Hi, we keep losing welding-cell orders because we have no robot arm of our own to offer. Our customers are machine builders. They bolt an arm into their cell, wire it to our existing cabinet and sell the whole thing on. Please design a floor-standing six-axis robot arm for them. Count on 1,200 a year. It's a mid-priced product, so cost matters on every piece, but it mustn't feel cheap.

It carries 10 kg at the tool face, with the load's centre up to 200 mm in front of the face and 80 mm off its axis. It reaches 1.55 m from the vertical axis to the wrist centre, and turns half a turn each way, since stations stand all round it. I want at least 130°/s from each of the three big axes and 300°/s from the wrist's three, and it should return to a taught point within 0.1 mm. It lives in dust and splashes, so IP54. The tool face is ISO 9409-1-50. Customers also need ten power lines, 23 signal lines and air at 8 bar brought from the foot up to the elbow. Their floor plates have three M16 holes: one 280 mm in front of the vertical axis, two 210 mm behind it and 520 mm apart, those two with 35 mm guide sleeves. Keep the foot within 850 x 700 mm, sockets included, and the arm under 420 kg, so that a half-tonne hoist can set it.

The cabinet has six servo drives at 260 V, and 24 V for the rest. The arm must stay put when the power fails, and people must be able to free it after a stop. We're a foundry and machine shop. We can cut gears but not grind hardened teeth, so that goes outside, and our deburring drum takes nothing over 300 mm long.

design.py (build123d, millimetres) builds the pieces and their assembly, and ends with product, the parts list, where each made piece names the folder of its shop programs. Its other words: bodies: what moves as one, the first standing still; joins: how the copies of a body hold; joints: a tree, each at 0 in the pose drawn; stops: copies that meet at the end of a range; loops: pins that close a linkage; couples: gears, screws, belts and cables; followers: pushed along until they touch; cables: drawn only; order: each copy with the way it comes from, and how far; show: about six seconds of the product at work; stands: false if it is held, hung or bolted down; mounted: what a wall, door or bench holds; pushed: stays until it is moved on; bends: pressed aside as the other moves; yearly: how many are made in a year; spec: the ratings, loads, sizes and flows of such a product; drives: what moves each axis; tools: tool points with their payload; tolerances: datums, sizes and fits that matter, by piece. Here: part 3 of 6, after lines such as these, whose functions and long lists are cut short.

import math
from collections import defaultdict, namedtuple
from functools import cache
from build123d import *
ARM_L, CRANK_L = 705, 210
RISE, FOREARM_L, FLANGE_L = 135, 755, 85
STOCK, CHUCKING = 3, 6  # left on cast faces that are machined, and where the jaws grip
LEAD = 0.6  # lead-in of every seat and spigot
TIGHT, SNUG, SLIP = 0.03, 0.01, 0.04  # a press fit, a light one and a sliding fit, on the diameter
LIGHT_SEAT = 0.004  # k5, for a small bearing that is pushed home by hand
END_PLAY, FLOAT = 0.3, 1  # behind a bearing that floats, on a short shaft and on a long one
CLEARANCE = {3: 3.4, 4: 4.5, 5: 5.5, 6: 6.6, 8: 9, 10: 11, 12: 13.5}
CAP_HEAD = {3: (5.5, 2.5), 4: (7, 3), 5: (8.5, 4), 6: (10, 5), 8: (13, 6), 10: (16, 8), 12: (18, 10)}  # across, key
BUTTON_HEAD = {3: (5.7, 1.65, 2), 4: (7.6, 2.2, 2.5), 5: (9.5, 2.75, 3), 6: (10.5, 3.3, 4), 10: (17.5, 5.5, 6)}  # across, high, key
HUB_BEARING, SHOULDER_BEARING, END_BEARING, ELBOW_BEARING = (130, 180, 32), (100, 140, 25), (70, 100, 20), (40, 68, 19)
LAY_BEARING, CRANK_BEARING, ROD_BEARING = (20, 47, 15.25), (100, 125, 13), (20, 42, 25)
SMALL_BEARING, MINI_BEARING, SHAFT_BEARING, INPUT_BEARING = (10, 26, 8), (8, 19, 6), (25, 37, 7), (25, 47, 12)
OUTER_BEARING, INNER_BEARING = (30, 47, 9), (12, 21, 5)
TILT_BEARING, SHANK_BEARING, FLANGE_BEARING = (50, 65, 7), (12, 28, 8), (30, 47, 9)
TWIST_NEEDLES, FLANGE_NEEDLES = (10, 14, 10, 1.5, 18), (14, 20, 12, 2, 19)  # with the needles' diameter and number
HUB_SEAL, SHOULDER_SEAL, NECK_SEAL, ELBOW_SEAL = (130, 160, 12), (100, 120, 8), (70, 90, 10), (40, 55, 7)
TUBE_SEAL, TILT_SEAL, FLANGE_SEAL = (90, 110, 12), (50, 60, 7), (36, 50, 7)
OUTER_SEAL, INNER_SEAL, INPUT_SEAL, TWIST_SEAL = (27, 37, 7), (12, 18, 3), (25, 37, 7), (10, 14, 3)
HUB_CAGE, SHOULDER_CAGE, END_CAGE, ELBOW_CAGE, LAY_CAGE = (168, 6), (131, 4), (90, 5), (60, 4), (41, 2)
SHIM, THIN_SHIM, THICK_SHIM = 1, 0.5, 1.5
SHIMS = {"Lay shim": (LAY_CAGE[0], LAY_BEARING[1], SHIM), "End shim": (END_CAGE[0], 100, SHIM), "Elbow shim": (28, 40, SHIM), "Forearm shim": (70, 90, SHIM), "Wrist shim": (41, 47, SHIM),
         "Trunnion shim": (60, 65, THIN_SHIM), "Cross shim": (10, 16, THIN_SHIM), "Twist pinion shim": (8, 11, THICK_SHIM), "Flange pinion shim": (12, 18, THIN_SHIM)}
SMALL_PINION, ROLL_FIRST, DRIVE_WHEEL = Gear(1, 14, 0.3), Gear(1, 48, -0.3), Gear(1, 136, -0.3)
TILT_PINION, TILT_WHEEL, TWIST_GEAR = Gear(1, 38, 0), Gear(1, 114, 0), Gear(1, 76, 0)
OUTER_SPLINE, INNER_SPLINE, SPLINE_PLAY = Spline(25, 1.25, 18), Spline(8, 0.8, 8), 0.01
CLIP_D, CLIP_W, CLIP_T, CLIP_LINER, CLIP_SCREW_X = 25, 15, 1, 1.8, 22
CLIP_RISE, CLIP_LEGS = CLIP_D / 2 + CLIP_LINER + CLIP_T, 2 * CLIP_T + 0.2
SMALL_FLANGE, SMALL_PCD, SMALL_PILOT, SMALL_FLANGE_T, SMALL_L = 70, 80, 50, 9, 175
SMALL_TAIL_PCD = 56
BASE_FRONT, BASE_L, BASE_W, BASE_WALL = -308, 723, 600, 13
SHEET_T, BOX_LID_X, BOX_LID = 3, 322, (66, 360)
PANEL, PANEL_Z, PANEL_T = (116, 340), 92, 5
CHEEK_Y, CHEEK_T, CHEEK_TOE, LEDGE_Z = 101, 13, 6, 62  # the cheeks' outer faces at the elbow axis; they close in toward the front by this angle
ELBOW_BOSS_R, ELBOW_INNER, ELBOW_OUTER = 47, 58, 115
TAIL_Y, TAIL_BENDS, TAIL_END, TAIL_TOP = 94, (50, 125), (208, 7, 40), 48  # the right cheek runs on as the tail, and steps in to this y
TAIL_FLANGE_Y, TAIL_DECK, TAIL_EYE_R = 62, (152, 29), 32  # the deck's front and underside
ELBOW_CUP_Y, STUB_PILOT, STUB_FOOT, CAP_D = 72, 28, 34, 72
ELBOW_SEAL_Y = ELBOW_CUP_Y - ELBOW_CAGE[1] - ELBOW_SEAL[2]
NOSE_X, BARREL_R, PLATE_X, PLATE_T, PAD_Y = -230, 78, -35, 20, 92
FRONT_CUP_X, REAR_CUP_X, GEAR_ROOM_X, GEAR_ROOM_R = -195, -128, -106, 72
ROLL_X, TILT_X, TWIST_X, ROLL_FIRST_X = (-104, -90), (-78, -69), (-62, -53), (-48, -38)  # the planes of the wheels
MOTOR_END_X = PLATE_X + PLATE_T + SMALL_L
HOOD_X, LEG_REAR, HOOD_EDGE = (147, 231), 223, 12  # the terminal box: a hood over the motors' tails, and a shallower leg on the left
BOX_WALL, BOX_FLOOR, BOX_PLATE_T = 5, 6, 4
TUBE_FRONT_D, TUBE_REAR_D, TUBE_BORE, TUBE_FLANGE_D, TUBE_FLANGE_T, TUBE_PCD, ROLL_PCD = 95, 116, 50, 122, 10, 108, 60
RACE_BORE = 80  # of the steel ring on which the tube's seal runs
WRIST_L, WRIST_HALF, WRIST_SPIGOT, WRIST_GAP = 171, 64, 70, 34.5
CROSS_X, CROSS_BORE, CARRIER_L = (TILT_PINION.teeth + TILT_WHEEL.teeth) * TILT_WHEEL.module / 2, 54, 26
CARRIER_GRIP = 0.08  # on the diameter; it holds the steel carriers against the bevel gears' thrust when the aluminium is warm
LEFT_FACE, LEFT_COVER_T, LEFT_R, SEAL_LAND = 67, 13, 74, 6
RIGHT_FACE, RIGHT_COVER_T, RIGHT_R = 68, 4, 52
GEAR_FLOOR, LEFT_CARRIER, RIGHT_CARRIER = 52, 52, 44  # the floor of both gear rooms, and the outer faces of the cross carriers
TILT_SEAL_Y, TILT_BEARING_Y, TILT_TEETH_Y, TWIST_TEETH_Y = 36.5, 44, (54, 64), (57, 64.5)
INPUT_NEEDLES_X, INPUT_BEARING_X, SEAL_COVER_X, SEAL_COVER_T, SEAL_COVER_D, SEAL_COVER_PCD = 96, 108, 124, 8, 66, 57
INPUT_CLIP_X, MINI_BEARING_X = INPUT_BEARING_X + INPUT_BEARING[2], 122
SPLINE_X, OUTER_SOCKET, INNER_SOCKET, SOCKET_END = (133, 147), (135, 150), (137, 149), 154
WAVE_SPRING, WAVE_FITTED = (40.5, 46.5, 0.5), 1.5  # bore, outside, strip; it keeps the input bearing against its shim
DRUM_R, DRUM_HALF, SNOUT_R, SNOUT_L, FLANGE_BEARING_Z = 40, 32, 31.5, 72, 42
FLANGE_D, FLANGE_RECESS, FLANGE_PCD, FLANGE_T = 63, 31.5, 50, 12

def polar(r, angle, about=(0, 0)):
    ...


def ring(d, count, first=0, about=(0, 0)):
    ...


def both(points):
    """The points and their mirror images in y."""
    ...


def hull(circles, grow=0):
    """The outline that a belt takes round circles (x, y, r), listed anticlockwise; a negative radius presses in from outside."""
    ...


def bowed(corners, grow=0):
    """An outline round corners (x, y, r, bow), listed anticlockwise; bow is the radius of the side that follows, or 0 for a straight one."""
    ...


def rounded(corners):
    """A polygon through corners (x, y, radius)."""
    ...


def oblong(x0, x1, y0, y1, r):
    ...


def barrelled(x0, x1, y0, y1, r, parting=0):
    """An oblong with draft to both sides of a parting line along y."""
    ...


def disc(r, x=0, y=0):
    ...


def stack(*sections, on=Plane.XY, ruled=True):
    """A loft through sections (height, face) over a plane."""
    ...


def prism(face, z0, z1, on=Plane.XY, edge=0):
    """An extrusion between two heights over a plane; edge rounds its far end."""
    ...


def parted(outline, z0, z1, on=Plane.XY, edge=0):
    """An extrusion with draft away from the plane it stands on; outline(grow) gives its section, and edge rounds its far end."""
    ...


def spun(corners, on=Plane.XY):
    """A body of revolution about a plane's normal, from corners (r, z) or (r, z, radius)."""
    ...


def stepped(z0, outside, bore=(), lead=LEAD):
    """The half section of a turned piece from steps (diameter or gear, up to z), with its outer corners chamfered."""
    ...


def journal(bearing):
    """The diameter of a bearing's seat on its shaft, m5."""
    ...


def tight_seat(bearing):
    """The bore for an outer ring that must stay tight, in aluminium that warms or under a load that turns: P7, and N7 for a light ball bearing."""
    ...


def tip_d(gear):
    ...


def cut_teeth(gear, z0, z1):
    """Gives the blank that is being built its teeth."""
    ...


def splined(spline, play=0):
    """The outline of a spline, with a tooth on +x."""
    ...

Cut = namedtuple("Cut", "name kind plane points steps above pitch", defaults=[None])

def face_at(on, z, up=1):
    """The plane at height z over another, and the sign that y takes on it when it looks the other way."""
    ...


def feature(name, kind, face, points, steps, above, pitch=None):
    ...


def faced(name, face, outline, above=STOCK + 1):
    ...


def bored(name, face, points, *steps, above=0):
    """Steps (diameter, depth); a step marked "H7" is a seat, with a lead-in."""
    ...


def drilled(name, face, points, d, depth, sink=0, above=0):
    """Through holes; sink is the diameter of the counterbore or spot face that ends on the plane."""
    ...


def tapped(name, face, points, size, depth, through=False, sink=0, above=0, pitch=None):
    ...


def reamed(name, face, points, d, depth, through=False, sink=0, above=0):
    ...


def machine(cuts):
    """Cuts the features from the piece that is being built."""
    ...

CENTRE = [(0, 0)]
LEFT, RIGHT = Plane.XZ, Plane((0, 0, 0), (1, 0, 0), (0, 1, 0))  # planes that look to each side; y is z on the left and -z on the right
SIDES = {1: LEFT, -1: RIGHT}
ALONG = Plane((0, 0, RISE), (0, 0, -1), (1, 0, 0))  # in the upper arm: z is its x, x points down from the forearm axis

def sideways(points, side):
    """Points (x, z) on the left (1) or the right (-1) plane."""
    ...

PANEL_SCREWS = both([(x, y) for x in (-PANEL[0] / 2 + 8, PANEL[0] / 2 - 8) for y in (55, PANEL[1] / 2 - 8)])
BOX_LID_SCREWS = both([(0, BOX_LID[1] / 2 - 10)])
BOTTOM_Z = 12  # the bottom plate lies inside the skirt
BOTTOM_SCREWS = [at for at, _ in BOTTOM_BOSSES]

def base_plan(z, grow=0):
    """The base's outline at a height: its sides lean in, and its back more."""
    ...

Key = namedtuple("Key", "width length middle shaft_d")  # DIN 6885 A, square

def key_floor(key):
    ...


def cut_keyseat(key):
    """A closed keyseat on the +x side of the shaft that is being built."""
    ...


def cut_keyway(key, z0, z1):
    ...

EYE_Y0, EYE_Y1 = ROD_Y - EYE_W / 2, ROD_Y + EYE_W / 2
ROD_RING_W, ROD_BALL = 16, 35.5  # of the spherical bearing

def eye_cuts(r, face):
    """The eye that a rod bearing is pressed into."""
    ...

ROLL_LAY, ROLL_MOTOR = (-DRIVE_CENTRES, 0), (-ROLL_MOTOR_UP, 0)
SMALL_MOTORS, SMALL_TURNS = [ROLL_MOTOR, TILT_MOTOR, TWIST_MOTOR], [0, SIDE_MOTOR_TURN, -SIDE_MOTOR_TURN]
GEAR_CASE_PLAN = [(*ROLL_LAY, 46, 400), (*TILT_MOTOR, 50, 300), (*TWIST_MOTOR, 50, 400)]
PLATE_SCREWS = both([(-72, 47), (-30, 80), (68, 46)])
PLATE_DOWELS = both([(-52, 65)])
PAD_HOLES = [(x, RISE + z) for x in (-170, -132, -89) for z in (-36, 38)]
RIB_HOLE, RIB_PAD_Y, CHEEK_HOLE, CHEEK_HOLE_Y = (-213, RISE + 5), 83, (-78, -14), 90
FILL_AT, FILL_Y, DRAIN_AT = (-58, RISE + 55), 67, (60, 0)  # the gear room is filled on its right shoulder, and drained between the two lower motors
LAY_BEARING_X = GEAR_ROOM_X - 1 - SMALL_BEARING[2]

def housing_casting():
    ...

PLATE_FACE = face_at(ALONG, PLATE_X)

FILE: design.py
HOUSING_CUTS = [
    faced("plate face", PLATE_FACE, bowed(GEAR_CASE_PLAN, 2)),
    bored("rear seat", face_at(ALONG, GEAR_ROOM_X - 1), CENTRE, (108, 0), (tight_seat(END_BEARING), GEAR_ROOM_X - 1 - REAR_CUP_X, "H7"), (END_CAGE[0], GEAR_ROOM_X - 1 - REAR_CUP_X + END_CAGE[1]), above=2),
    bored("lay shaft seat", face_at(ALONG, GEAR_ROOM_X - 1), [ROLL_LAY], (30, 0), (tight_seat(SMALL_BEARING), SMALL_BEARING[2], "H7"), (19, SMALL_BEARING[2] + 1), above=3),
    bored("front seats", face_at(ALONG, NOSE_X, -1), CENTRE, (2 * BARREL_R + 12, 0), (TUBE_SEAL[1], TUBE_SEAL[2] + 1, "H7"), (tight_seat(END_BEARING), FRONT_CUP_X - NOSE_X, "H7"),
          (END_CAGE[0], FRONT_CUP_X - NOSE_X + END_CAGE[1]), above=STOCK + 1),
    *[cut for side, plane in SIDES.items() for cut in (
        bored("elbow seats", face_at(plane, ELBOW_OUTER), CENTRE, (2 * ELBOW_BOSS_R + 6, 0), (CAP_D, 8, "H7"), (tight_seat(ELBOW_BEARING), ELBOW_OUTER - ELBOW_CUP_Y, "H7"),
              (ELBOW_CAGE[0], ELBOW_OUTER - ELBOW_CUP_Y + ELBOW_CAGE[1]), (ELBOW_SEAL[1], ELBOW_OUTER - ELBOW_SEAL_Y, "H7"), (48, ELBOW_OUTER - ELBOW_INNER + 1), above=STOCK + 1),
        tapped("equipment holes", face_at(plane, PAD_Y), sideways(PAD_HOLES, side), 8, 14, sink=22, above=12),
        tapped("cable holder hole", face_at(plane, RIB_PAD_Y), sideways([RIB_HOLE], side), 8, 12, sink=22, above=STOCK))],
    *eye_cuts(TAIL_EYE_R, face_at(RIGHT, EYE_Y0, -1)),
    bored("way for the rod's pin", face_at(RIGHT, TAIL_Y), [(CRANK_L, 0)], (32, TAIL_Y - TAIL_FLANGE_Y + 1), above=1),
    tapped("hose clip hole", face_at(RIGHT, CHEEK_HOLE_Y), sideways([CHEEK_HOLE], -1), 8, CHEEK_T - 1, through=True, sink=18, above=5),
    tapped("oil plug", face_at(RIGHT, FILL_Y), sideways([FILL_AT], -1), 10, 10, through=True, sink=17, above=26, pitch=1),
    drilled("oil way", face_at(RIGHT, FILL_Y), sideways([FILL_AT], -1), 9, 38),
]
HOUSING_JIG = [tapped("plate screws", PLATE_FACE, PLATE_SCREWS, 6, 14), feature("plate dowels", "ream blind", PLATE_FACE, PLATE_DOWELS, [(6, 10)], 0)]


def make_upper_arm_housing():
    with BuildPart() as part:
        add(housing_casting())
        machine(HOUSING_CUTS + HOUSING_JIG)
    return part.part


@cache
def motor_plate_casting():
    with BuildPart() as body:
        add(stack((PLATE_X - 2, bowed(GEAR_CASE_PLAN)), (PLATE_X + PLATE_T + 2, bowed(GEAR_CASE_PLAN, -0.8))))
    return body.part


SMALL_SCREWS = [p for at, turn in zip(SMALL_MOTORS, SMALL_TURNS) for p in ring(SMALL_PCD, 4, 45 + turn, at)]
PLATE_IN, PLATE_OUT = face_at(Plane.XY, PLATE_X, -1), face_at(Plane.XY, PLATE_X + PLATE_T)
MOTOR_PLATE_CUTS = [
    faced("joint face", PLATE_IN, bowed(GEAR_CASE_PLAN, 40)),
    *[bored("bearing seat", PLATE_IN, [at], (SMALL_BEARING[1], SMALL_BEARING[2] + play, "H7"), (21, SMALL_BEARING[2] + 2)) for at, play in (((0, 0), FLOAT), (ROLL_LAY, END_PLAY))],
    reamed("dowels", PLATE_IN, PLATE_DOWELS, 6, 10),
    faced("motor face", PLATE_OUT, bowed(GEAR_CASE_PLAN, 40)),
    bored("motor seats", PLATE_OUT, SMALL_MOTORS, (SMALL_PILOT, 4, "H7"), (20, PLATE_T + 1)),
    tapped("motor screws", PLATE_OUT, SMALL_SCREWS, 5, 13),
    tapped("drain plug", PLATE_OUT, [DRAIN_AT], 10, PLATE_T, through=True, pitch=1),
    drilled("screws", face_at(Plane.XY, PLATE_X + PLATE_T - 7), PLATE_SCREWS, CLEARANCE[6], PLATE_T - 7, sink=11, above=7),
]


def make_motor_plate():
    with BuildPart() as part:
        add(motor_plate_casting())
        machine(MOTOR_PLATE_CUTS)
    return part.part


# ================================================================ terminal box behind the wrist motors
HOOD_PLAN = [(-69, -45, 20, 105), (53, -101, 23, 0), (53, 101, 23, 105), (-69, 45, 20, 0)]
HOOD_POCKET = [(-83, 48, 16), (-34, 92, 40), (6, 128, 22), (69, 94, 18)]  # its right half; it follows the motors
BOX_LEG = (40, 170, -118, -30)
BOX_GLANDS, BOX_AIR = [(104, -52), (143, -60), (109, -86)], (142, -95)  # motor power, user lines, resolvers; air
BOX_OPENING, BOX_RIM = [(-52, -49, 10, 78), (39, -91, 10, 0), (39, 91, 10, 78), (-52, 49, 10, 0)], 13  # in the hood's back, with the rim round it
BOX_SCREWS = both([(-68, 36), (-14, 108), (55, 92), (55, 30)])
TAIL_SCREWS = [p for at, turn in zip(SMALL_MOTORS, SMALL_TURNS) for p in ring(SMALL_TAIL_PCD, 2, 90 + turn, at)]
GLAND_FACE, OUTLET_FACE, BOX_PLATE_X, BOX_PARTING = HOOD_X[0] + 2, LEG_REAR - 2, HOOD_X[1] + 1, MOTOR_END_X + 20


def leg_plan(grow):
    x0, x1, y0, y1 = BOX_LEG
    return oblong(x0 - grow, x1 + grow, y0 - grow, y1 + grow, 18 + grow)


def box_shell(plan, front, rear, inset):
    """The hood or the leg, or with an inset the room in it; its draft starts from the mould's parting, behind the rounded front edge."""
    block = parted(lambda grow: plan(grow - inset), front - BOX_PARTING, rear - BOX_PARTING, Plane.XY.offset(BOX_PARTING), edge=HOOD_EDGE - inset)
    return block.fillet(4, block.faces().sort_by(Axis.Z)[0].edges())


def box_room():
    hood = box_shell(lambda grow: bowed(HOOD_PLAN, grow), MOTOR_END_X + BOX_FLOOR + 2, HOOD_X[1] - BOX_WALL - 2, BOX_WALL)
    leg = box_shell(leg_plan, HOOD_X[0] + BOX_WALL + 3, LEG_REAR - BOX_WALL - 3, BOX_WALL) - prism(oblong(0, HOOD_POCKET[-1][0] + BOX_WALL + 1, -150, 0, 0), 0, MOTOR_END_X + BOX_FLOOR + 2)
    return hood + leg + stack((HOOD_X[1] - 12, bowed(BOX_OPENING)), (HOOD_X[1] + 24, bowed(BOX_OPENING, -1)))


@cache
def box_casting():
    with BuildPart() as body:
        add(box_shell(lambda grow: bowed(HOOD_PLAN, grow), *HOOD_X, 0))
        add(box_shell(leg_plan, HOOD_X[0], LEG_REAR, 0))
        add(stack((HOOD_X[1] - 1, bowed(BOX_OPENING, BOX_RIM)), (BOX_PLATE_X + 2, bowed(BOX_OPENING, BOX_RIM - 0.3))))
        pocket = lambda grow: rounded([(x + math.copysign(grow, x), side * (y + grow), r) for side in (-1, 1) for x, y, r in HOOD_POCKET[::-side]])
        add(stack((HOOD_X[0] - 1, pocket(0.8)), (MOTOR_END_X + 2, pocket(0))), mode=Mode.SUBTRACT)
        add([stack((MOTOR_END_X - 2, disc(33, *at)), (MOTOR_END_X + 3, disc(33.5, *at))) for at in SMALL_MOTORS])
        add(box_room(), mode=Mode.SUBTRACT)
    return body.part


BOX_CUTS = [
    bored("motor seats", face_at(Plane.XY, MOTOR_END_X, -1), SMALL_MOTORS, (70, 0), (42, BOX_FLOOR + 3), above=STOCK),
    tapped("glands", face_at(Plane.XY, GLAND_FACE, -1), BOX_GLANDS, 20, BOX_WALL + 1, through=True, sink=29, above=3),
    tapped("air inlet", face_at(Plane.XY, GLAND_FACE, -1), [BOX_AIR], 16, BOX_WALL + 1, through=True, sink=23, above=3),
    faced("plate face", face_at(Plane.XY, BOX_PLATE_X), bowed(HOOD_PLAN, 40)),
    tapped("plate screws", face_at(Plane.XY, BOX_PLATE_X), BOX_SCREWS, 4, BOX_WALL + 3, through=True),
    drilled("tail holes", face_at(Plane.XY, MOTOR_END_X, -1), TAIL_SCREWS, CLEARANCE[5], BOX_FLOOR + 2),
    bored("tail screws", face_at(Plane.XY, MOTOR_END_X + BOX_FLOOR), TAIL_SCREWS, (10, 0), above=3),
    tapped("user outlet", face_at(Plane.XY, OUTLET_FACE), BOX_GLANDS[1:2], 20, BOX_WALL + 1, through=True, sink=30, above=3),
    tapped("signal outlet", face_at(Plane.XY, OUTLET_FACE), BOX_GLANDS[2:], 20, BOX_WALL + 1, through=True, sink=30, above=3),
    tapped("air outlet", face_at(Plane.XY, OUTLET_FACE), [BOX_AIR], 16, BOX_WALL + 1, through=True, sink=23, above=3),
]


def make_terminal_box():
    with BuildPart() as part:
        add(box_casting())
        machine(BOX_CUTS)
    return part.part


def box_plate_blank():
    return pierced(bowed(BOX_OPENING, BOX_RIM), (CLEARANCE[4], BOX_SCREWS))


def make_box_plate():
    with BuildPart() as part:
        extrude(box_plate_blank(), BOX_PLATE_T, dir=(0, 0, 1))
    return part.part


# ================================================================ forearm tube and the drives in it: z is the upper arm's x
WRIST_FACE = WRIST_L - FOREARM_L
FRONT_CONE_X, TUBE_END = FRONT_CUP_X - END_BEARING[2], REAR_CUP_X + END_BEARING[2] + SHIM
RACE_LAND = RACE_BORE + 3 * TIGHT
TUBE_OUTSIDE = [(WRIST_SPIGOT / 2 - 0.62, WRIST_FACE - 5), (WRIST_SPIGOT / 2 - 0.02, WRIST_FACE - 4.4), (WRIST_SPIGOT / 2 - 0.02, WRIST_FACE), (TUBE_FLANGE_D / 2 - 1, WRIST_FACE), (TUBE_FLANGE_D / 2, WRIST_FACE + 1),
                (TUBE_FLANGE_D / 2, WRIST_FACE + TUBE_FLANGE_T), (TUBE_FRONT_D / 2, WRIST_FACE + TUBE_FLANGE_T), (TUBE_FRONT_D / 2, -500), (TUBE_REAR_D / 2, -262), (TUBE_REAR_D / 2 + 2, -250), (66, -241), (66, NOSE_X - 2),
                (RACE_LAND / 2, NOSE_X - 2), (RACE_LAND / 2, FRONT_CONE_X - 1.5), (RACE_LAND / 2 - 1, FRONT_CONE_X - 0.5), (journal(END_BEARING) / 2, FRONT_CONE_X - 0.5), (journal(END_BEARING) / 2, TUBE_END - 1), (END_BEARING[0] / 2 - 1, TUBE_END)]
NOSE_BEARING_X = (WRIST_FACE + 1, WRIST_FACE + 1 + OUTER_BEARING[2])  # the outer shaft's front bearing
NOSE_GROOVE = (49.5, NOSE_BEARING_X[0] - 1.85, 1.85)  # DIN 472: diameter, from, width
TUBE_INSIDE = [(TUBE_BORE / 2 + LEAD, TUBE_END), (TUBE_BORE / 2, TUBE_END - LEAD), (TUBE_BORE / 2, TUBE_END - 10), (TUBE_BORE / 2 - 3, TUBE_END - 10), (TUBE_BORE / 2 - 3, -232), (50, -258), (40, -500), (40, WRIST_FACE + 30),
               (21, WRIST_FACE + 16), (21, NOSE_BEARING_X[1]), (OUTER_BEARING[1] / 2, NOSE_BEARING_X[1]), (OUTER_BEARING[1] / 2, WRIST_FACE - 5 + LEAD), (OUTER_BEARING[1] / 2 + LEAD, WRIST_FACE - 5)]
TUBE_CUTS = [
    drilled("wrist screws", face_at(Plane.XY, WRIST_FACE + TUBE_FLANGE_T), ring(TUBE_PCD, 6), CLEARANCE[6], TUBE_FLANGE_T),
    tapped("wheel screws", face_at(Plane.XY, TUBE_END), ring(ROLL_PCD, 8), 5, 14),
]


def make_forearm_tube():
    with BuildPart() as part:
        add(spun(TUBE_OUTSIDE + TUBE_INSIDE))
        cut_bore_groove(NOSE_GROOVE)
        machine(TUBE_CUTS)
    return part.part


RACE_SECTION = stepped(NOSE_X - 2, [(TUBE_SEAL[0], FRONT_CONE_X)], [(RACE_BORE, FRONT_CONE_X)])


def make_seal_race():
    with BuildPart() as part:
        add(spun(RACE_SECTION))
    return part.part


# Everything from here to the wrist housing lies inside the upper arm
# The tube's nose locates the outer drive shaft, and that the inner one; their rear bearings float as the tube warms and grows
SHAFT_SEAT_X = ROLL_X[1] - 4  # the rear face of the outer shaft's bearing
ROLL_SEAL_X = TUBE_END - 4
ROLL_WHEEL_SECTION = stepped(TUBE_END - 5, [(TUBE_BORE - SLIP, TUBE_END), (82, ROLL_X[0]), (DRIVE_WHEEL, ROLL_X[1])], [(SHAFT_BEARING[1], SHAFT_SEAT_X + FLOAT), (33.5, ROLL_X[1])])
ROLL_WHEEL_CUTS = [drilled("screws", face_at(Plane.XY, ROLL_X[1]), ring(ROLL_PCD, 8), CLEARANCE[5], ROLL_X[1] - TUBE_END), drilled("lightening holes", face_at(Plane.XY, ROLL_X[1]), ring(102, 12), 16, ROLL_X[1] - ROLL_X[0])]
ROLL_SHAFT_SECTION = stepped(LAY_BEARING_X, [(SMALL_BEARING[0] + LIGHT_SEAT, LAY_BEARING_X + SMALL_BEARING[2]), (SMALL_PINION, ROLL_X[1] + 2), (12, ROLL_FIRST_X[0]), (journal(SMALL_BEARING), PLATE_X + SMALL_BEARING[2])], lead=0.4)
ROLL_FIRST_SECTION = stepped(ROLL_FIRST_X[0], [(ROLL_FIRST, ROLL_FIRST_X[1]), (15, PLATE_X)], [(journal(SMALL_BEARING) - TIGHT, PLATE_X)], lead=0.4)
OUTER_KEY, INNER_KEY = Key(5, 16, SHAFT_SEAT_X + 12, SHAFT_BEARING[0]), Key(3, 16, -50, SMALL_BEARING[0])
TILT_DRIVE_SECTION = stepped(SHAFT_SEAT_X, [(32, ROLL_X[1] + 1), (38, TILT_X[0]), (DRIVE_WHEEL, TILT_X[1])], [(SHAFT_BEARING[0] + TIGHT, TILT_X[1])])
TWIST_DRIVE_SECTION = stepped(TWIST_X[0], [(DRIVE_WHEEL, TWIST_X[1]), (22, PLATE_X - 2), (15, PLATE_X)], [(SMALL_BEARING[0] + TIGHT, PLATE_X)], lead=0.4)
TILT_DRIVE_CUTS, TWIST_DRIVE_CUTS = ([drilled("lightening holes", face_at(Plane.XY, z, up), ring(82, 6, 30), 32, TILT_X[1] - TILT_X[0])] for z, up in ((TILT_X[1], 1), (TWIST_X[0], -1)))
OUTER_GROOVE = (23.9, TILT_X[1], 1.3)  # DIN 471: diameter, from, width
OUTER_TUBE, INNER_BAR, OUTER_END = (32, 17), 14, TILT_X[1] + 4
OUTER_SPLINE_X, INNER_SPLINE_X = ([x - FOREARM_L for x in socket] for socket in (OUTER_SOCKET, INNER_SOCKET))
INNER_BEARING_X = (SOCKET_END + 4 - FOREARM_L, SOCKET_END + 4 + INNER_BEARING[2] - FOREARM_L)
SOCKET_GROOVE = (22, INNER_BEARING_X[0] - 1.1, 1.1)  # DIN 472: diameter, from, width
OUTER_SECTION = stepped(OUTER_SPLINE_X[0], [(OUTER_BEARING[0] - 0.6, NOSE_BEARING_X[0] - 1), (journal(OUTER_BEARING), NOSE_BEARING_X[1]), (OUTER_TUBE[0], ROLL_SEAL_X - 6),
                                            (OUTER_SEAL[0], SHAFT_SEAT_X - SHAFT_BEARING[2]), (journal(SHAFT_BEARING), OUTER_END)],
                        [(OUTER_SPLINE.d - 2 * OUTER_SPLINE.module, SOCKET_END - FOREARM_L), (INNER_BEARING[1], INNER_BEARING_X[1]), (OUTER_TUBE[1], OUTER_END - INNER_SEAL[2] - 1), (INNER_SEAL[1], OUTER_END)], lead=0.4)
INNER_SECTION = stepped(INNER_SPLINE_X[0], [(journal(INNER_BEARING), INNER_BEARING_X[1]), (INNER_BAR, TILT_X[1] - 4), (INNER_SEAL[0], TWIST_X[0]), (journal(SMALL_BEARING), PLATE_X + SMALL_BEARING[2])], lead=0.35)
INNER_CUTS = [feature("socket", "drill blind", face_at(Plane.XY, INNER_SPLINE_X[0], -1), CENTRE, [(INNER_SPLINE.d - 2 * INNER_SPLINE.module, SOCKET_END - INNER_SOCKET[0])], 0)]


def cut_groove(groove):
    d, z, width = groove
    add(prism(disc(d) - disc(d / 2), z, z + width), mode=Mode.SUBTRACT)


def cut_bore_groove(groove):
    d, z, width = groove
    add(prism(disc(d / 2), z, z + width), mode=Mode.SUBTRACT)


def make_roll_wheel():
    with BuildPart() as part:
        add(spun(ROLL_WHEEL_SECTION))
        machine(ROLL_WHEEL_CUTS)
        cut_teeth(DRIVE_WHEEL, *ROLL_X)
    return part.part


def make_roll_shaft():
    with BuildPart() as part:
        add(spun(ROLL_SHAFT_SECTION))
        cut_teeth(SMALL_PINION, LAY_BEARING_X + SMALL_BEARING[2], ROLL_X[1] + 2)
    return part.part


def make_roll_first_wheel():
    with BuildPart() as part:
        add(spun(ROLL_FIRST_SECTION))
        cut_teeth(ROLL_FIRST, *ROLL_FIRST_X)
    return part.part


def make_tilt_drive_wheel():
    with BuildPart() as part:
        add(spun(TILT_DRIVE_SECTION))
        machine(TILT_DRIVE_CUTS)
        cut_keyway(OUTER_KEY, SHAFT_SEAT_X, TILT_X[1])
        cut_teeth(DRIVE_WHEEL, *TILT_X)
    return part.part


def make_twist_drive_wheel():
    with BuildPart() as part:
        add(spun(TWIST_DRIVE_SECTION))
        machine(TWIST_DRIVE_CUTS)
        cut_keyway(INNER_KEY, TWIST_X[0], PLATE_X)
        cut_teeth(DRIVE_WHEEL, *TWIST_X)
    return part.part


def make_outer_shaft():
    with BuildPart() as part:
        add(spun(OUTER_SECTION))
        cut_groove(OUTER_GROOVE)
        cut_bore_groove(SOCKET_GROOVE)
        add(prism(splined(OUTER_SPLINE, SPLINE_PLAY), *OUTER_SPLINE_X), mode=Mode.SUBTRACT)
        cut_keyseat(OUTER_KEY)
    return part.part


def make_inner_shaft():
    with BuildPart() as part:
        add(spun(INNER_SECTION))
        machine(INNER_CUTS)
        add(prism(splined(INNER_SPLINE, SPLINE_PLAY), *INNER_SPLINE_X), mode=Mode.SUBTRACT)
        cut_keyseat(INNER_KEY)
    return part.part


# ================================================================ wrist housing
CROSS = [(CROSS_X, 0)]
LEFT_PLAN = [(0, 0, LEFT_R), (74, -44, 14), (CROSS_X, 0, CROSS_BORE / 2 + SEAL_LAND), (74, 44, 14)]
RIGHT_PLAN = [(7, 0, RIGHT_R), (CROSS_X, 0, RIGHT_R)]
LEFT_SCREWS = both([polar(67, 158), polar(67, 114), polar(67, 69), (73, 47)])
RIGHT_SCREWS = both([(0, 46), (CROSS_X / 2, 43), polar(45.5, 40, CROSS[0])])
WRIST_PAD_HOLES = [(123, 14), (123, -14), (134, 36)]
SEAL_COVER_SCREWS = ring(SEAL_COVER_PCD, 4, 45)
REARWARD = Plane((0, 0, 0), (0, 0, -1), (1, 0, 0))


@cache
def wrist_outside():
    with BuildPart() as body:
        rows = [(42, 59, -62, 52, 14), (112, WRIST_HALF, -LEFT_FACE + 1, 55, 20), (150, WRIST_HALF, -LEFT_FACE + 1, 62, 32), (WRIST_L + STOCK, WRIST_HALF - 1, -WRIST_HALF, 63, 42)]  # x, half height, y from, y to, corner
        add(stack(*[(x, barrelled(y0, y1, -half, half, r)) for x, half, y0, y1, r in rows], on=Plane.YZ))
        add(prism(disc(96) - hull([(CROSS_X, 0, 32), (130, 0, 56)]), -WRIST_GAP, WRIST_GAP, LEFT), mode=Mode.SUBTRACT)
        add(parted(lambda grow: hull(LEFT_PLAN, grow + 1), LEFT_FACE + 2, WRIST_GAP, LEFT, edge=9))
        add(parted(lambda grow: hull(RIGHT_PLAN, grow + 1), RIGHT_FACE + 2, WRIST_GAP, RIGHT, edge=3))
        add(parted(lambda grow: hull([(122, -17, 10), (127, -17, 10), (136, 37, 10), (122, 37, 10)], grow), 50, LEFT_FACE + 5, LEFT))  # pad for the user's equipment
    return body.part


@cache
def wrist_room():
    """The gear rooms in both cheeks and the way between them."""
    with BuildPart() as room:
        add(parted(lambda grow: hull([(0, 0, 59), (CROSS_X, 0, 24)], grow), GEAR_FLOOR + 2, 85, LEFT))
        add([parted(lambda grow: disc(40.5 + grow, x), GEAR_FLOOR + 2, 85, RIGHT) for x in (0, CROSS_X)])
        add(prism(disc(CROSS_BORE / 2 - 4, CROSS_X), -60, 60, LEFT))
        add([prism(disc(23), 20, 60, plane) for plane in SIDES.values()])
        add(spun([(0, CROSS_X), (13, CROSS_X), (13, SEAL_COVER_X + 2), (42, SEAL_COVER_X + 2, 6), (42, 156, 8), (31, 162), (31, WRIST_L + 30), (0, WRIST_L + 30)], REARWARD))
    return room.part


@cache
def wrist_casting():
    return wrist_outside() - wrist_room()


def tilt_seats(plane, room_d, shim):
    """A cheek's gear room, milled all over, and the seats of its bearing and its seal."""
    return bored("tilt seats", face_at(plane, GEAR_FLOOR), CENTRE, (room_d, 0), (tight_seat(TILT_BEARING), GEAR_FLOOR - TILT_BEARING_Y + shim, "H7"), (TILT_SEAL[1], GEAR_FLOOR - TILT_SEAL_Y, "H7"),
                 (53, GEAR_FLOOR - WRIST_GAP + 1), above=RIGHT_FACE - GEAR_FLOOR)


WRIST_REAR = face_at(REARWARD, WRIST_L)
TWIST_ROOM_D = tip_d(TWIST_GEAR) + 4
WRIST_CUTS = [
    faced("left face", face_at(LEFT, LEFT_FACE), oblong(-100, 112, -100, 100, 12)),
    tilt_seats(LEFT, tip_d(TILT_WHEEL) + 5, 0),
    bored("cross bore", face_at(LEFT, LEFT_FACE), CROSS, (CROSS_BORE, LEFT_FACE - LEFT_CARRIER + CARRIER_L, "H7")),
    tapped("left screws", face_at(LEFT, LEFT_FACE), LEFT_SCREWS, 5, 12),
    tapped("equipment holes", face_at(LEFT, LEFT_FACE + 4), WRIST_PAD_HOLES, 6, 10, sink=14, above=2),
    faced("right face", face_at(RIGHT, RIGHT_FACE), oblong(-80, 134, -80, 80, 12), above=8),
    tilt_seats(RIGHT, TWIST_ROOM_D, THIN_SHIM),
    bored("cross bore", face_at(RIGHT, GEAR_FLOOR), CROSS, (TWIST_ROOM_D, 0), (60, GEAR_FLOOR - RIGHT_CARRIER), (CROSS_BORE, GEAR_FLOOR - RIGHT_CARRIER + CARRIER_L, "H7"),
          (52.5, GEAR_FLOOR + LEFT_CARRIER - CARRIER_L + 1), above=RIGHT_FACE - GEAR_FLOOR),
    tapped("right screws", face_at(RIGHT, RIGHT_FACE), RIGHT_SCREWS, 4, 9),
    bored("tube seat", WRIST_REAR, CENTRE, (156, 0), (WRIST_SPIGOT, 12, "H7"), above=STOCK + 1),
    bored("input seat", face_at(REARWARD, SEAL_COVER_X), CENTRE, (SEAL_COVER_D + 3, 0), (INPUT_BEARING[1], SEAL_COVER_X - INPUT_BEARING_X + WAVE_FITTED, "H7"), (35, 29), above=6),
    tapped("tube screws", WRIST_REAR, ring(TUBE_PCD, 6), 6, 17),
]
WRIST_JIG = [tapped("seal cover screws", face_at(REARWARD, SEAL_COVER_X), SEAL_COVER_SCREWS, 4, 9.5)]


def make_wrist_housing():
    with BuildPart() as part:
        add(wrist_casting())
        machine(WRIST_CUTS + WRIST_JIG)
    return part.part


# The seal cover closes the wrist behind its input bearing, and takes the pinions' thrust through a shim
COVER_SEAL_X = SEAL_COVER_X + SEAL_COVER_T - 2
SEAL_COVER_SECTION = stepped(INPUT_CLIP_X + SHIM, [(INPUT_BEARING[1] - SLIP, SEAL_COVER_X), (SEAL_COVER_D, SEAL_COVER_X + SEAL_COVER_T)],
                             [(SHIMS["Wrist shim"][0], COVER_SEAL_X - INPUT_SEAL[2] - 1), (INPUT_SEAL[1], COVER_SEAL_X), (29, SEAL_COVER_X + SEAL_COVER_T)])
SEAL_COVER_CUTS = [drilled("screws", face_at(Plane.XY, SEAL_COVER_X + SEAL_COVER_T), SEAL_COVER_SCREWS, CLEARANCE[4], SEAL_COVER_T)]


def make_seal_cover():
    with BuildPart() as part:
        add(spun(SEAL_COVER_SECTION))
        machine(SEAL_COVER_CUTS)
    return part.part


def wrist_cover_room():
    return stack((LEFT_FACE - 12, disc(51)), (LEFT_FACE - 2, disc(52)), (LEFT_FACE + 5, disc(46)))


@cache
def wrist_cover_casting():
    with BuildPart() as body:
        top = LEFT_FACE + LEFT_COVER_T
        crown = [(0, 0, 42), (52, -16, 12), (56, 0, 14), (52, 16, 12)]
        add(stack((LEFT_FACE - 2, hull(LEFT_PLAN)), (LEFT_FACE + 5, hull(LEFT_PLAN, -0.4)), (LEFT_FACE + 9, hull(LEFT_PLAN, -6)), (top, hull(crown))))
        add(spun([(0, top - 3), (15, top - 3), (13, top + 1, 0.5), (0, top + 1)]))
        add(wrist_cover_room(), mode=Mode.SUBTRACT)
    return body.part


WRIST_COVER_CUTS = [
    faced("joint face", face_at(Plane.XY, LEFT_FACE, -1), hull(LEFT_PLAN, 40)),
    drilled("screws", face_at(Plane.XY, LEFT_FACE + 4), LEFT_SCREWS, CLEARANCE[5], 4, sink=15, above=10),
    tapped("oil plug", face_at(Plane.XY, LEFT_FACE + 7), CROSS, 10, 7, through=True, sink=19, above=7, pitch=1),
]


def make_wrist_cover():
    with BuildPart() as part:
        add(wrist_cover_casting())
        machine(WRIST_COVER_CUTS)
    return part.part


def twist_cover_blank():
    with BuildSketch() as blank:
        add(hull(RIGHT_PLAN))
        with Locations(*RIGHT_SCREWS):
            Circle(CLEARANCE[4] / 2, mode=Mode.SUBTRACT)
    return blank.sketch


def make_twist_cover():
    with BuildPart() as part:
        extrude(twist_cover_blank(), RIGHT_COVER_T, dir=(0, 0, 1))
    return part.part


# ================================================================ tilt body and flange: z out along axis 6, y along axis 5
TILT_SCREWS = [polar(19, side * angle) for angle in (50, 90, 130) for side in (1, -1)]
TILT_SIDE = {side: Plane((0, 0, 0), (0, 0, 1), (0, -side, 0)) for side in SIDES}
TRUNNION_FOOT, TRUNNION_PILOT, TRUNNION_SCREWS = 24, 27, both([polar(19, 60), polar(19, 120)])
TILT_PLUGS = [(36.5, 0), (29, 30)]  # x of the seat, z


def tilt_room():
    return spun([(0, 8), (17, 8, 8), (19, SNOUT_L + 2), (0, SNOUT_L + 2)])


@cache
def tilt_casting():
    with BuildPart() as body:
        drum = [(DRUM_R - 5, DRUM_HALF + 2), (DRUM_R - 4, DRUM_HALF - 1, 1), (DRUM_R, DRUM_HALF - 4, 2), (DRUM_R + 1, 0)]
        add(spun([(0, DRUM_HALF + 2), *drum, *[(r, -y, *c) for r, y, *c in drum[-2::-1]], (0, -DRUM_HALF - 2)], LEFT))
        add(spun([(0, 10), (SNOUT_R, 10), (SNOUT_R, SNOUT_L + 2, 1), (0, SNOUT_L + 2)]))
        add(tilt_room(), mode=Mode.SUBTRACT)
    return body.part


FLANGE_SEAL_Z = SNOUT_L - FLANGE_SEAL[2]
# The shim under the bearings sets the bevel wheel; the one over them takes up the play behind the circlip
FLANGE_SHOULDER, FLANGE_CLIP_T, FLANGE_GROOVE = FLANGE_BEARING_Z + 2 * FLANGE_BEARING[2], 1.75, (49.5, 1.85)  # DIN 472: diameter, width

FLANGE_CLIP_Z = FLANGE_SHOULDER + SHIM
TILT_CUTS = [
    bored("spindle seats", face_at(Plane.XY, SNOUT_L), CENTRE, (70, 0), (FLANGE_SEAL[1], SNOUT_L - FLANGE_SEAL_Z, "H7"), (FLANGE_BEARING[1], SNOUT_L - FLANGE_BEARING_Z + SHIM, "H7"), (45.4, SNOUT_L - 3), (26, SNOUT_L + 12), above=3),
    Cut("circlip groove", "groove", Plane.XY.offset(FLANGE_CLIP_Z + FLANGE_CLIP_T - FLANGE_GROOVE[1]), CENTRE, [FLANGE_GROOVE], FLANGE_BEARING[1]),
    *[bored("side face", face_at(plane, DRUM_HALF), CENTRE, (2 * DRUM_R, 0), above=3) for plane in TILT_SIDE.values()],
    tapped("wheel screws", face_at(TILT_SIDE[1], DRUM_HALF), TILT_SCREWS, 5, 9.5),
    bored("wheel pilot and oil way", face_at(TILT_SIDE[1], DRUM_HALF), CENTRE, (20, 4, "H7"), (12, DRUM_HALF - 8)),
    bored("trunnion seat", face_at(TILT_SIDE[-1], DRUM_HALF), CENTRE, (TRUNNION_PILOT, DRUM_HALF - TRUNNION_FOOT, "H7"), (24, DRUM_HALF - 8)),
    tapped("trunnion screws", face_at(TILT_SIDE[-1], DRUM_HALF), TRUNNION_SCREWS, 5, 10.5),
    *[tapped("oil plugs", face_at(Plane.YZ, x), [(0, z)], 10, x - 12, through=True, sink=16, above=6, pitch=1) for x, z in TILT_PLUGS],
]


def make_tilt_body():
    with BuildPart() as part:
        add(tilt_casting())
        machine(TILT_CUTS)
    return part.part


SPINDLE_SOCKET, SPINDLE_SEAT = 18, FLANGE_L - 13
# The journal is 0.5 short, so that the central screw clamps the inner rings between the flange and the bevel wheel
FLANGE_SECTION = stepped(FLANGE_BEARING_Z + 0.5, [(journal(FLANGE_BEARING), FLANGE_SHOULDER), (FLANGE_SEAL[0], FLANGE_L - FLANGE_T), (FLANGE_D, FLANGE_L)],
                         [(SPINDLE_SOCKET, FLANGE_SHOULDER), (CLEARANCE[6], SPINDLE_SEAT), (12, FLANGE_L - 6), (FLANGE_RECESS, FLANGE_L)])
FLANGE_CUTS = [
    tapped("tool screws", face_at(Plane.XY, FLANGE_L), [polar(FLANGE_PCD / 2, a) for a in (45, 90, 135, 225, 270, 315)], 6, FLANGE_T, through=True),
    reamed("tool pin", face_at(Plane.XY, FLANGE_L), [(FLANGE_PCD / 2, 0)], 6, 8),
]


def make_tool_flange():
    with BuildPart() as part:
        add(spun(FLANGE_SECTION))
        machine(FLANGE_CUTS)
    return part.part


# ================================================================ gears in the wrist: z out along axis 5
# A bearing lies against each side of the carrier's web, which takes the bevel wheel's thrust; two threads draw the carrier out of the warmed housing
CARRIER_SECTION = stepped(-CARRIER_L, [(CROSS_BORE + CARRIER_GRIP, 0)], [(tight_seat(SMALL_BEARING), SMALL_BEARING[2] - CARRIER_L), (21, -SMALL_BEARING[2]), (tight_seat(SMALL_BEARING), 0)])
CARRIER_CUTS = [tapped("puller threads", face_at(Plane.XY, 0), ring(45, 2, 90), 4, 12)]
LEFT_HUB, RIGHT_HUB = (face - CARRIER_L - THIN_SHIM for face in (LEFT_CARRIER, RIGHT_CARRIER))  # where the bevel wheels' hubs end
TILT_PINION_SECTION = stepped(11, [(journal(SMALL_BEARING), LEFT_CARRIER), (15, TILT_TEETH_Y[0] - 0.5), (TILT_PINION, TILT_TEETH_Y[1] + 0.5)], lead=0.4)
TWIST_PINION_SECTION = stepped(6.5, [(journal(SMALL_BEARING), RIGHT_CARRIER), (15, TWIST_TEETH_Y[0]), (TWIST_GEAR, TWIST_TEETH_Y[1])], lead=0.4)
# The flange's bevel pinion runs in the trunnion: on needles close behind its teeth, and in a ball bearing that takes its thrust
TRUNNION_FACE, SHANK_NEEDLES_Y, SHANK_BEARING_Y = TILT_BEARING_Y + TILT_BEARING[2] + 2, TRUNNION_FOOT + 1, 39.5
SHANK_CLIP_Y = SHANK_BEARING_Y + SHANK_BEARING[2]
TRUNNION_GROOVE, SHANK_GROOVE = (29.4, SHANK_CLIP_Y - 0.1, 1.3), (11.5, TWIST_TEETH_Y[1] - 0.1, 1.1)  # DIN 472 and 471: diameter, from, width
SHANK_KEY = Key(4, 16, SHANK_CLIP_Y + 8.3, SHANK_BEARING[0])
TWIST_WHEEL_SECTION = stepped(SHANK_CLIP_Y, [(18.5, SHANK_CLIP_Y + 2), (24, TWIST_TEETH_Y[0]), (TWIST_GEAR, TWIST_TEETH_Y[1])], [(SHANK_BEARING[0] + TIGHT, TWIST_TEETH_Y[1])], lead=0.4)
TRUNNION_SECTION = stepped(TRUNNION_FOOT + 0.5, [(TRUNNION_PILOT - 0.02, DRUM_HALF), (journal(TILT_BEARING), TRUNNION_FACE - 2), (55, TRUNNION_FACE)],
                           [(FLANGE_NEEDLES[1] - 0.02, SHANK_NEEDLES_Y + FLANGE_NEEDLES[2] + 0.5), (24, SHANK_BEARING_Y), (SHANK_BEARING[1], TRUNNION_FACE)], lead=0.4)
TRUNNION_CUTS = [Cut("circlip groove", "groove", Plane.XY.offset(TRUNNION_GROOVE[1]), CENTRE, [TRUNNION_GROOVE[::2]], SHANK_BEARING[1]),
                 drilled("screws", face_at(Plane.XY, TRUNNION_FACE), TRUNNION_SCREWS, CLEARANCE[5], TRUNNION_FACE - DRUM_HALF)]
TILT_SCREW_SEAT = 59
TILT_WHEEL_SECTION = stepped(DRUM_HALF - 3, [(20 - 0.02, DRUM_HALF), (journal(TILT_BEARING), TILT_BEARING_Y + TILT_BEARING[2]), (55, TILT_TEETH_Y[0]), (TILT_WHEEL, TILT_TEETH_Y[1])], [(12, TILT_SCREW_SEAT), (50, TILT_TEETH_Y[1])])
TILT_WHEEL_CUTS = [drilled("screws", face_at(Plane.XY, TILT_SCREW_SEAT), TILT_SCREWS, CLEARANCE[5], TILT_SCREW_SEAT - DRUM_HALF)]


@cache
def make_cross_carrier():
    with BuildPart() as part:
        add(spun(CARRIER_SECTION))
        machine(CARRIER_CUTS)
    return part.part


def make_tilt_pinion():
    with BuildPart() as part:
        add(spun(TILT_PINION_SECTION))
        cut_teeth(TILT_PINION, TILT_TEETH_Y[0] - 0.5, TILT_TEETH_Y[1] + 0.5)
    return part.part


def make_tilt_wheel():
    with BuildPart() as part:
        add(spun(TILT_WHEEL_SECTION))
        machine(TILT_WHEEL_CUTS)
        cut_teeth(TILT_WHEEL, *TILT_TEETH_Y)
    return part.part


def make_twist_pinion():
    with BuildPart() as part:
        add(spun(TWIST_PINION_SECTION))
        cut_teeth(TWIST_GEAR, *TWIST_TEETH_Y)
    return part.part


def make_twist_wheel():
    with BuildPart() as part:
        add(spun(TWIST_WHEEL_SECTION))
        cut_keyway(SHANK_KEY, SHANK_CLIP_Y, TWIST_TEETH_Y[1])
        cut_teeth(TWIST_GEAR, *TWIST_TEETH_Y)
    return part.part


def make_trunnion():
    with BuildPart() as part:
        add(spun(TRUNNION_SECTION))
        machine(TRUNNION_CUTS)
    return part.part


# ================================================================ plates and boards of the base
BOARD_T, BOARD_HOLE, STANDOFF_L, STANDOFF_D = 1.6, 3.2, 12, 4.2
MEASURING_BOARD, MEASURING_AT = (38, 212), (-3, -42)
BRAKE_BOARD, BRAKE_AT, BUTTON_PITCH = (30, 150), (-24, 0), 18
BATTERY, BATTERY_AT, BATTERY_EARS = (33, 54, 18), (-3, 112), [(0, 34), (0, -34)]
RESOLVER_PLUGS, LINK_PLUG, BATTERY_PLUG, BRAKE_PLUG = [-26, -18, -10, 30, 38, 46], -88, -97, -61  # their y on the boards
BUTTONS, BUTTON_HOLE, BUTTON_TOP = [(0, BUTTON_PITCH * (k - 2.5)) for k in range(6)], 12, 5
POWER_AT, POWER_CUTOUT, POWER_SCREWS = (16, -72), (35, 112), both([(-16, 65), (16, 65)])  # a size 24 B bulkhead housing
MEASURING_INLET, USER_INLET, SIGNAL_INLET, AIR_AT = (18, 30), (18, 76), (-20, 102), (18, 122)


def shifted(points, by):
    return [(x + by[0], y + by[1]) for x, y in points]


def centred(size, r):
    return oblong(-size[0] / 2, size[0] / 2, -size[1] / 2, size[1] / 2, r)


def board_holes(board):
    return [(side * (board[0] / 2 - 4), end * (board[1] / 2 - 4)) for side in (1, -1) for end in (1, 0, -1)]


def pierced(outline, *holes):
    """A flat blank with round holes (diameter, points)."""
    with BuildSketch() as blank:
        add(outline)
        for d, points in holes:
            with Locations(*points):
                Circle(d / 2, mode=Mode.SUBTRACT)
    return blank.sketch


BOTTOM_OUTLINE = base_plan(BOTTOM_Z, -BASE_WALL - 1.5)


def bottom_plate_blank():
    return pierced(BOTTOM_OUTLINE, (CLEARANCE[6] + 0.4, BOTTOM_SCREWS))


def box_lid_blank():
    return pierced(centred(BOX_LID, 8), (CLEARANCE[6], BOX_LID_SCREWS), (STANDOFF_D, shifted(board_holes(MEASURING_BOARD), MEASURING_AT) + shifted(BATTERY_EARS, BATTERY_AT)))


def panel_blank():
    outline = centred(PANEL, 8) - centred(POWER_CUTOUT, 6).moved(Pos(*POWER_AT))
    return pierced(outline, (CLEARANCE[6], PANEL_SCREWS), (BUTTON_HOLE, shifted(BUTTONS, BRAKE_AT)))


PANEL_TOP = face_at(Plane.XY, PANEL_T)
PANEL_CUTS = [
    drilled("standoffs", PANEL_TOP, shifted(board_holes(BRAKE_BOARD), BRAKE_AT), STANDOFF_D, PANEL_T),
    *[tapped(name, PANEL_TOP, points, size, PANEL_T, through=True) for name, points, size in (("socket screws", shifted(POWER_SCREWS, POWER_AT), 4), ("user and signal inlets", [USER_INLET, SIGNAL_INLET], 20), ("measuring and air inlets", [MEASURING_INLET, AIR_AT], 16))],
]


def make_bottom_plate():
    with BuildPart() as part:
        extrude(bottom_plate_blank(), SHEET_T, dir=(0, 0, 1))
    return part.part


def make_sealant_bead():
    """It closes the gap between the bottom plate and the cast wall."""
    with BuildPart() as part:
        add(stack(*[(z, base_plan(z, -BASE_WALL)) for z in (BOTTOM_Z - SHEET_T, BOTTOM_Z)]))
        add(prism(BOTTOM_OUTLINE, 0, BOTTOM_Z), mode=Mode.SUBTRACT)
    return part.part


def make_box_lid():
    with BuildPart() as part:
        extrude(box_lid_blank(), SHEET_T, dir=(0, 0, 1))
    return part.part


def make_connector_panel():
    with BuildPart() as part:
        extrude(panel_blank(), PANEL_T, dir=(0, 0, 1))
        machine(PANEL_CUTS)
    return part.part


def make_measuring_board():
    with BuildPart() as part:
        extrude(pierced(centred(MEASURING_BOARD, 0), (BOARD_HOLE, board_holes(MEASURING_BOARD))), BOARD_T, dir=(0, 0, 1))
    return part.part


def make_brake_board():
    with BuildPart() as part:
        extrude(pierced(centred(BRAKE_BOARD, 0), (BOARD_HOLE, board_holes(BRAKE_BOARD))), BOARD_T, dir=(0, 0, 1))
    return part.part


# ================================================================ standard parts
def hexagon(across, z0, z1):
    return prism(rounded([(*p, 0) for p in ring(across / math.cos(math.radians(30)), 6)]), z0, z1)


@cache
def make_ring(bore, outside, width):
    """A washer, shim, sleeve or standoff."""
    with BuildPart() as part:
        extrude(disc(outside / 2) - disc(bore / 2), width, dir=(0, 0, 1))
    return part.part


@cache
def make_cap_screw(d, length):
    across, key = CAP_HEAD[d]
    with BuildPart() as part:
        add(spun([(0, -length), (0.425 * d, -length), (d / 2, 0.075 * d - length), (d / 2, 0), (across / 2, 0), (across / 2, 0.9 * d), (across / 2 - 0.09 * d, d), (0, d)]))
        add(hexagon(key, 0.45 * d, d), mode=Mode.SUBTRACT)
    return part.part


@cache
def make_button_screw(d, length):
    across, high, key = BUTTON_HEAD[d]
    with BuildPart() as part:
        add(spun([(0, -length), (0.4 * d, -length), (d / 2, 0.1 * d - length), (d / 2, 0), (across / 2, 0), (across / 2, 0.15 * high), (0.38 * across, 0.75 * high, 0.5 * d), (0.23 * across, high), (0, high)]))
        add(hexagon(key, 0.35 * high, high), mode=Mode.SUBTRACT)
    return part.part


@cache
def make_set_screw(d, length):
    with BuildPart() as part:
        add(spun(stepped(-length, [(d, 0)])))
        add(hexagon(d / 2, -0.585 * d, 0), mode=Mode.SUBTRACT)
    return part.part


@cache
def make_dowel(d, length):
    with BuildPart() as part:
        add(spun(stepped(0, [(d, length)], lead=d / 10)))
    return part.part


@cache
def make_plug(d, length, collar, key):
    with BuildPart() as part:
        add(spun(stepped(-length, [(d, -0.15 * d), (0.85 * d, 0), (collar, 3)])))
        add(hexagon(key, 3 - 0.9 * key, 3), mode=Mode.SUBTRACT)
    return part.part


@cache
def make_key(key):
    """Drawn where it sits in its shaft."""
    with BuildPart() as part:
        with BuildSketch(Plane((key_floor(key), 0, key.middle), (0, 0, 1), (1, 0, 0))):
            SlotOverall(key.length, key.width)
        extrude(amount=key.width)
    return part.part


def make_circlip(groove, thick, band, lug):
    """A shaft ring, or with a negative band and lug a bore ring."""
    r, gap = groove / 2, 0.09 * groove
    with BuildPart() as part:
        with BuildSketch():
            add(disc(r + 0.8 * band, 0, 0.2 * band) - disc(r) if band > 0 else disc(r) - disc(r + 0.8 * band, 0, 0.2 * band))
            add((disc(max(r, r + lug)) - disc(min(r, r + lug))) & oblong(-gap - 0.8 * abs(lug), gap + 0.8 * abs(lug), -groove, 0, 0))
            add(oblong(-gap, gap, -groove, 0, 0), mode=Mode.SUBTRACT)
            with Locations(*[(side * (gap + 0.4 * abs(lug)), -math.sqrt((r + 0.6 * lug) ** 2 - (gap + 0.4 * abs(lug)) ** 2)) for side in (1, -1)]):
                Circle(0.2 * abs(lug), mode=Mode.SUBTRACT)
        extrude(amount=thick)
    return part.part


def make_wave_spring():
    """A split ring of four waves, at its fitted height."""
    (bore, outside, strip), rise = WAVE_SPRING, (WAVE_FITTED - WAVE_SPRING[2]) / 2

    def section(angle):
        z = rise * (1 - math.cos(math.radians(4 * angle)))
        return (Plane.XZ.rotated((0, 0, angle)) * oblong(bore / 2, outside / 2, z, z + strip, 0)).outer_wire()
    with BuildPart() as part:
        add(Solid.make_loft([section(7.5 * k) for k in range(1, 48)]))
    return part.part


def ball_circle(size):
    """The radius on which a bearing's balls run, and their diameter."""
    return (size[0] + size[1]) / 4, 0.28 * (size[1] - size[0])


@cache
def make_outer_ring(size):
    r, ball = ball_circle(size)
    with BuildPart() as part:
        add(spun(stepped(0, [size[1:]], [(2 * r + 0.6 * ball, size[2])], lead=0.3)))
        with Locations((0, 0, size[2] / 2)):
            Torus(r, ball / 2 + 0.03, mode=Mode.SUBTRACT)
    return part.part


@cache
def make_inner_ring(size):
    """The inner ring with its balls."""
    r, ball = ball_circle(size)
    with BuildPart() as part:
        add(spun(stepped(0, [(2 * r - 0.6 * ball, size[2])], [size[::2]], lead=0.3)))
        with Locations((0, 0, size[2] / 2)), PolarLocations(r, min(int(3.6 * r / ball), 16), 10):
            Sphere(ball / 2)
    return part.part


def raceway(size, z):
    """The radius of a taper roller bearing's outer raceway."""
    return size[1] / 2 - 0.17 * (size[1] - size[0]) + 0.16 * z


@cache
def make_cup(size):
    wide = 0.78 * size[2]
    with BuildPart() as part:
        add(spun([(raceway(size, 0), 0), (size[1] / 2 - 1, 0), (size[1] / 2, 1), (size[1] / 2, wide), (raceway(size, wide), wide)]))
    return part.part


@cache
def make_cone(size):
    """The inner ring with its rollers."""
    bore, wide, roller = size[0] / 2, size[2], 0.21 * (size[1] - size[0])
    seat = lambda z: raceway(size, z) - 0.9 * roller
    with BuildPart() as part:
        add(spun([(bore, 1.5), (bore + 0.5, 1), (seat(1), 1), (seat(0.82 * wide), 0.82 * wide), (seat(wide) + 0.3 * roller, 0.82 * wide), (seat(wide) + 0.3 * roller, wide), (bore + 1, wide), (bore, wide - 1)]))
        slope = math.atan(0.16)
        one = Solid.make_cylinder(roller / 2, 0.6 * wide, Plane((raceway(size, 0.16 * wide) - (roller / 2 + 0.03) / math.cos(slope), 0, 0.16 * wide), z_dir=(math.sin(slope), 0, math.cos(slope))))
        count = min(int(4.4 * seat(wide) / roller), 24)
        add([one.rotate(Axis.Z, 360 * (k + 0.3) / count) for k in range(count)])
    return part.part


@cache
def make_needle_cup(size):
    bore, outside, width, needle, _ = size
    wall = (outside - bore) / 2 - needle
    with BuildPart() as cup:
        Cylinder(outside / 2, width)
        fillet(cup.edges().filter_by(GeomType.CIRCLE), 0.8 * wall)  # drawn and rolled over
        Cylinder(outside / 2 - wall, width - 2 * wall, mode=Mode.SUBTRACT)
        Cylinder(bore / 2 + 0.2 * needle, width, mode=Mode.SUBTRACT)  # the lips keep the cage in
    return Pos(0, 0, width / 2) * cup.part


@cache
def make_needles(size):
    bore, outside, width, needle, count = size
    middle, room = (bore + needle) / 2, width - (outside - bore) + 2 * needle
    with BuildPart() as needles:
        Cylinder(middle + 0.25 * needle, room - 0.2)  # the cage
        Cylinder(middle - 0.2 * needle, room, mode=Mode.SUBTRACT)
        with PolarLocations(middle, count):
            Cylinder(needle / 2 - 0.01, room - 0.4 * needle - 0.6)
    return Pos(0, 0, width / 2) * needles.part


@cache
def make_rod_bearing_ring():
    with BuildPart() as part:
        add(spun(stepped(-ROD_RING_W / 2, [(ROD_BEARING[1], ROD_RING_W / 2)])))
        Sphere(ROD_BALL / 2 + 0.03, mode=Mode.SUBTRACT)
    return part.part


@cache
def make_rod_bearing_ball():
    with BuildPart() as part:
        Sphere(ROD_BALL / 2)
        Cylinder(13, ROD_BEARING[2])
        Cylinder(ROD_BALL, ROD_BEARING[2], mode=Mode.INTERSECT)
        Cylinder(ROD_BEARING[0] / 2, ROD_BEARING[2], mode=Mode.SUBTRACT)
    return part.part


@cache
def make_seal(size):
    """A lip seal; its air side lies on z = 0."""
    r, h, w = size[0] / 2, (size[1] - size[0]) / 2, size[2]
    section = [(0.93, 0), (1, 0.1), (1, 0.9), (0.93, 1), (0.76, 1), (0.72, 0.28), (0.32, 0.28), (0.28, 0.45), (0.4, 0.6), (0.4, 0.88), (0.23, 0.95), (0, 0.72), (0.16, 0.28), (0.18, 0)]
    with BuildPart() as part:
        add(spun([(r + a * h, b * w) for a, b in section]))
    return part.part


@cache
def make_o_ring(size):
    with BuildPart() as part:
        Torus(sum(size) / 2, size[1] / 2)
    return part.part


CLIP_BEND, CLIP_END, CLIP_RUN, CLIP_ARC, CLIP_RIM = 1.5, CLIP_SCREW_X + CLIP_W / 2, 9.5, 302, 1.2


@cache
def make_clip_band():
    """A P-clip, drawn closed: the leads run along y, and the screw stands at +x."""
    r, bend, leg = CLIP_RISE - CLIP_T / 2, CLIP_BEND + CLIP_T / 2, CLIP_LEGS - CLIP_T / 2
    fall = math.degrees(math.asin((CLIP_RISE - leg - bend) / (r + bend)))
    knee = polar(r + bend, fall)[0]
    with BuildPart() as part:
        with BuildLine(Plane.XZ) as path:
            Line((CLIP_END, CLIP_T / 2), (0, CLIP_T / 2))
            CenterArc((0, CLIP_RISE), r, -90, -270 - fall)
            CenterArc((knee, leg + bend), bend, 180 - fall, 90 + fall)
            Line((knee, leg), (CLIP_END, leg))
        with BuildSketch(Plane((CLIP_END, 0, CLIP_T / 2), (0, 1, 0), (-1, 0, 0))):
            Rectangle(CLIP_W, CLIP_T)
        sweep(path=path.line)
        add(prism(disc(3.2, CLIP_SCREW_X), -1, CLIP_LEGS + 1), mode=Mode.SUBTRACT)
        fillet(part.edges().filter_by(Axis.Z).group_by(Axis.X)[-1], 0.4 * CLIP_W)
    return part.part
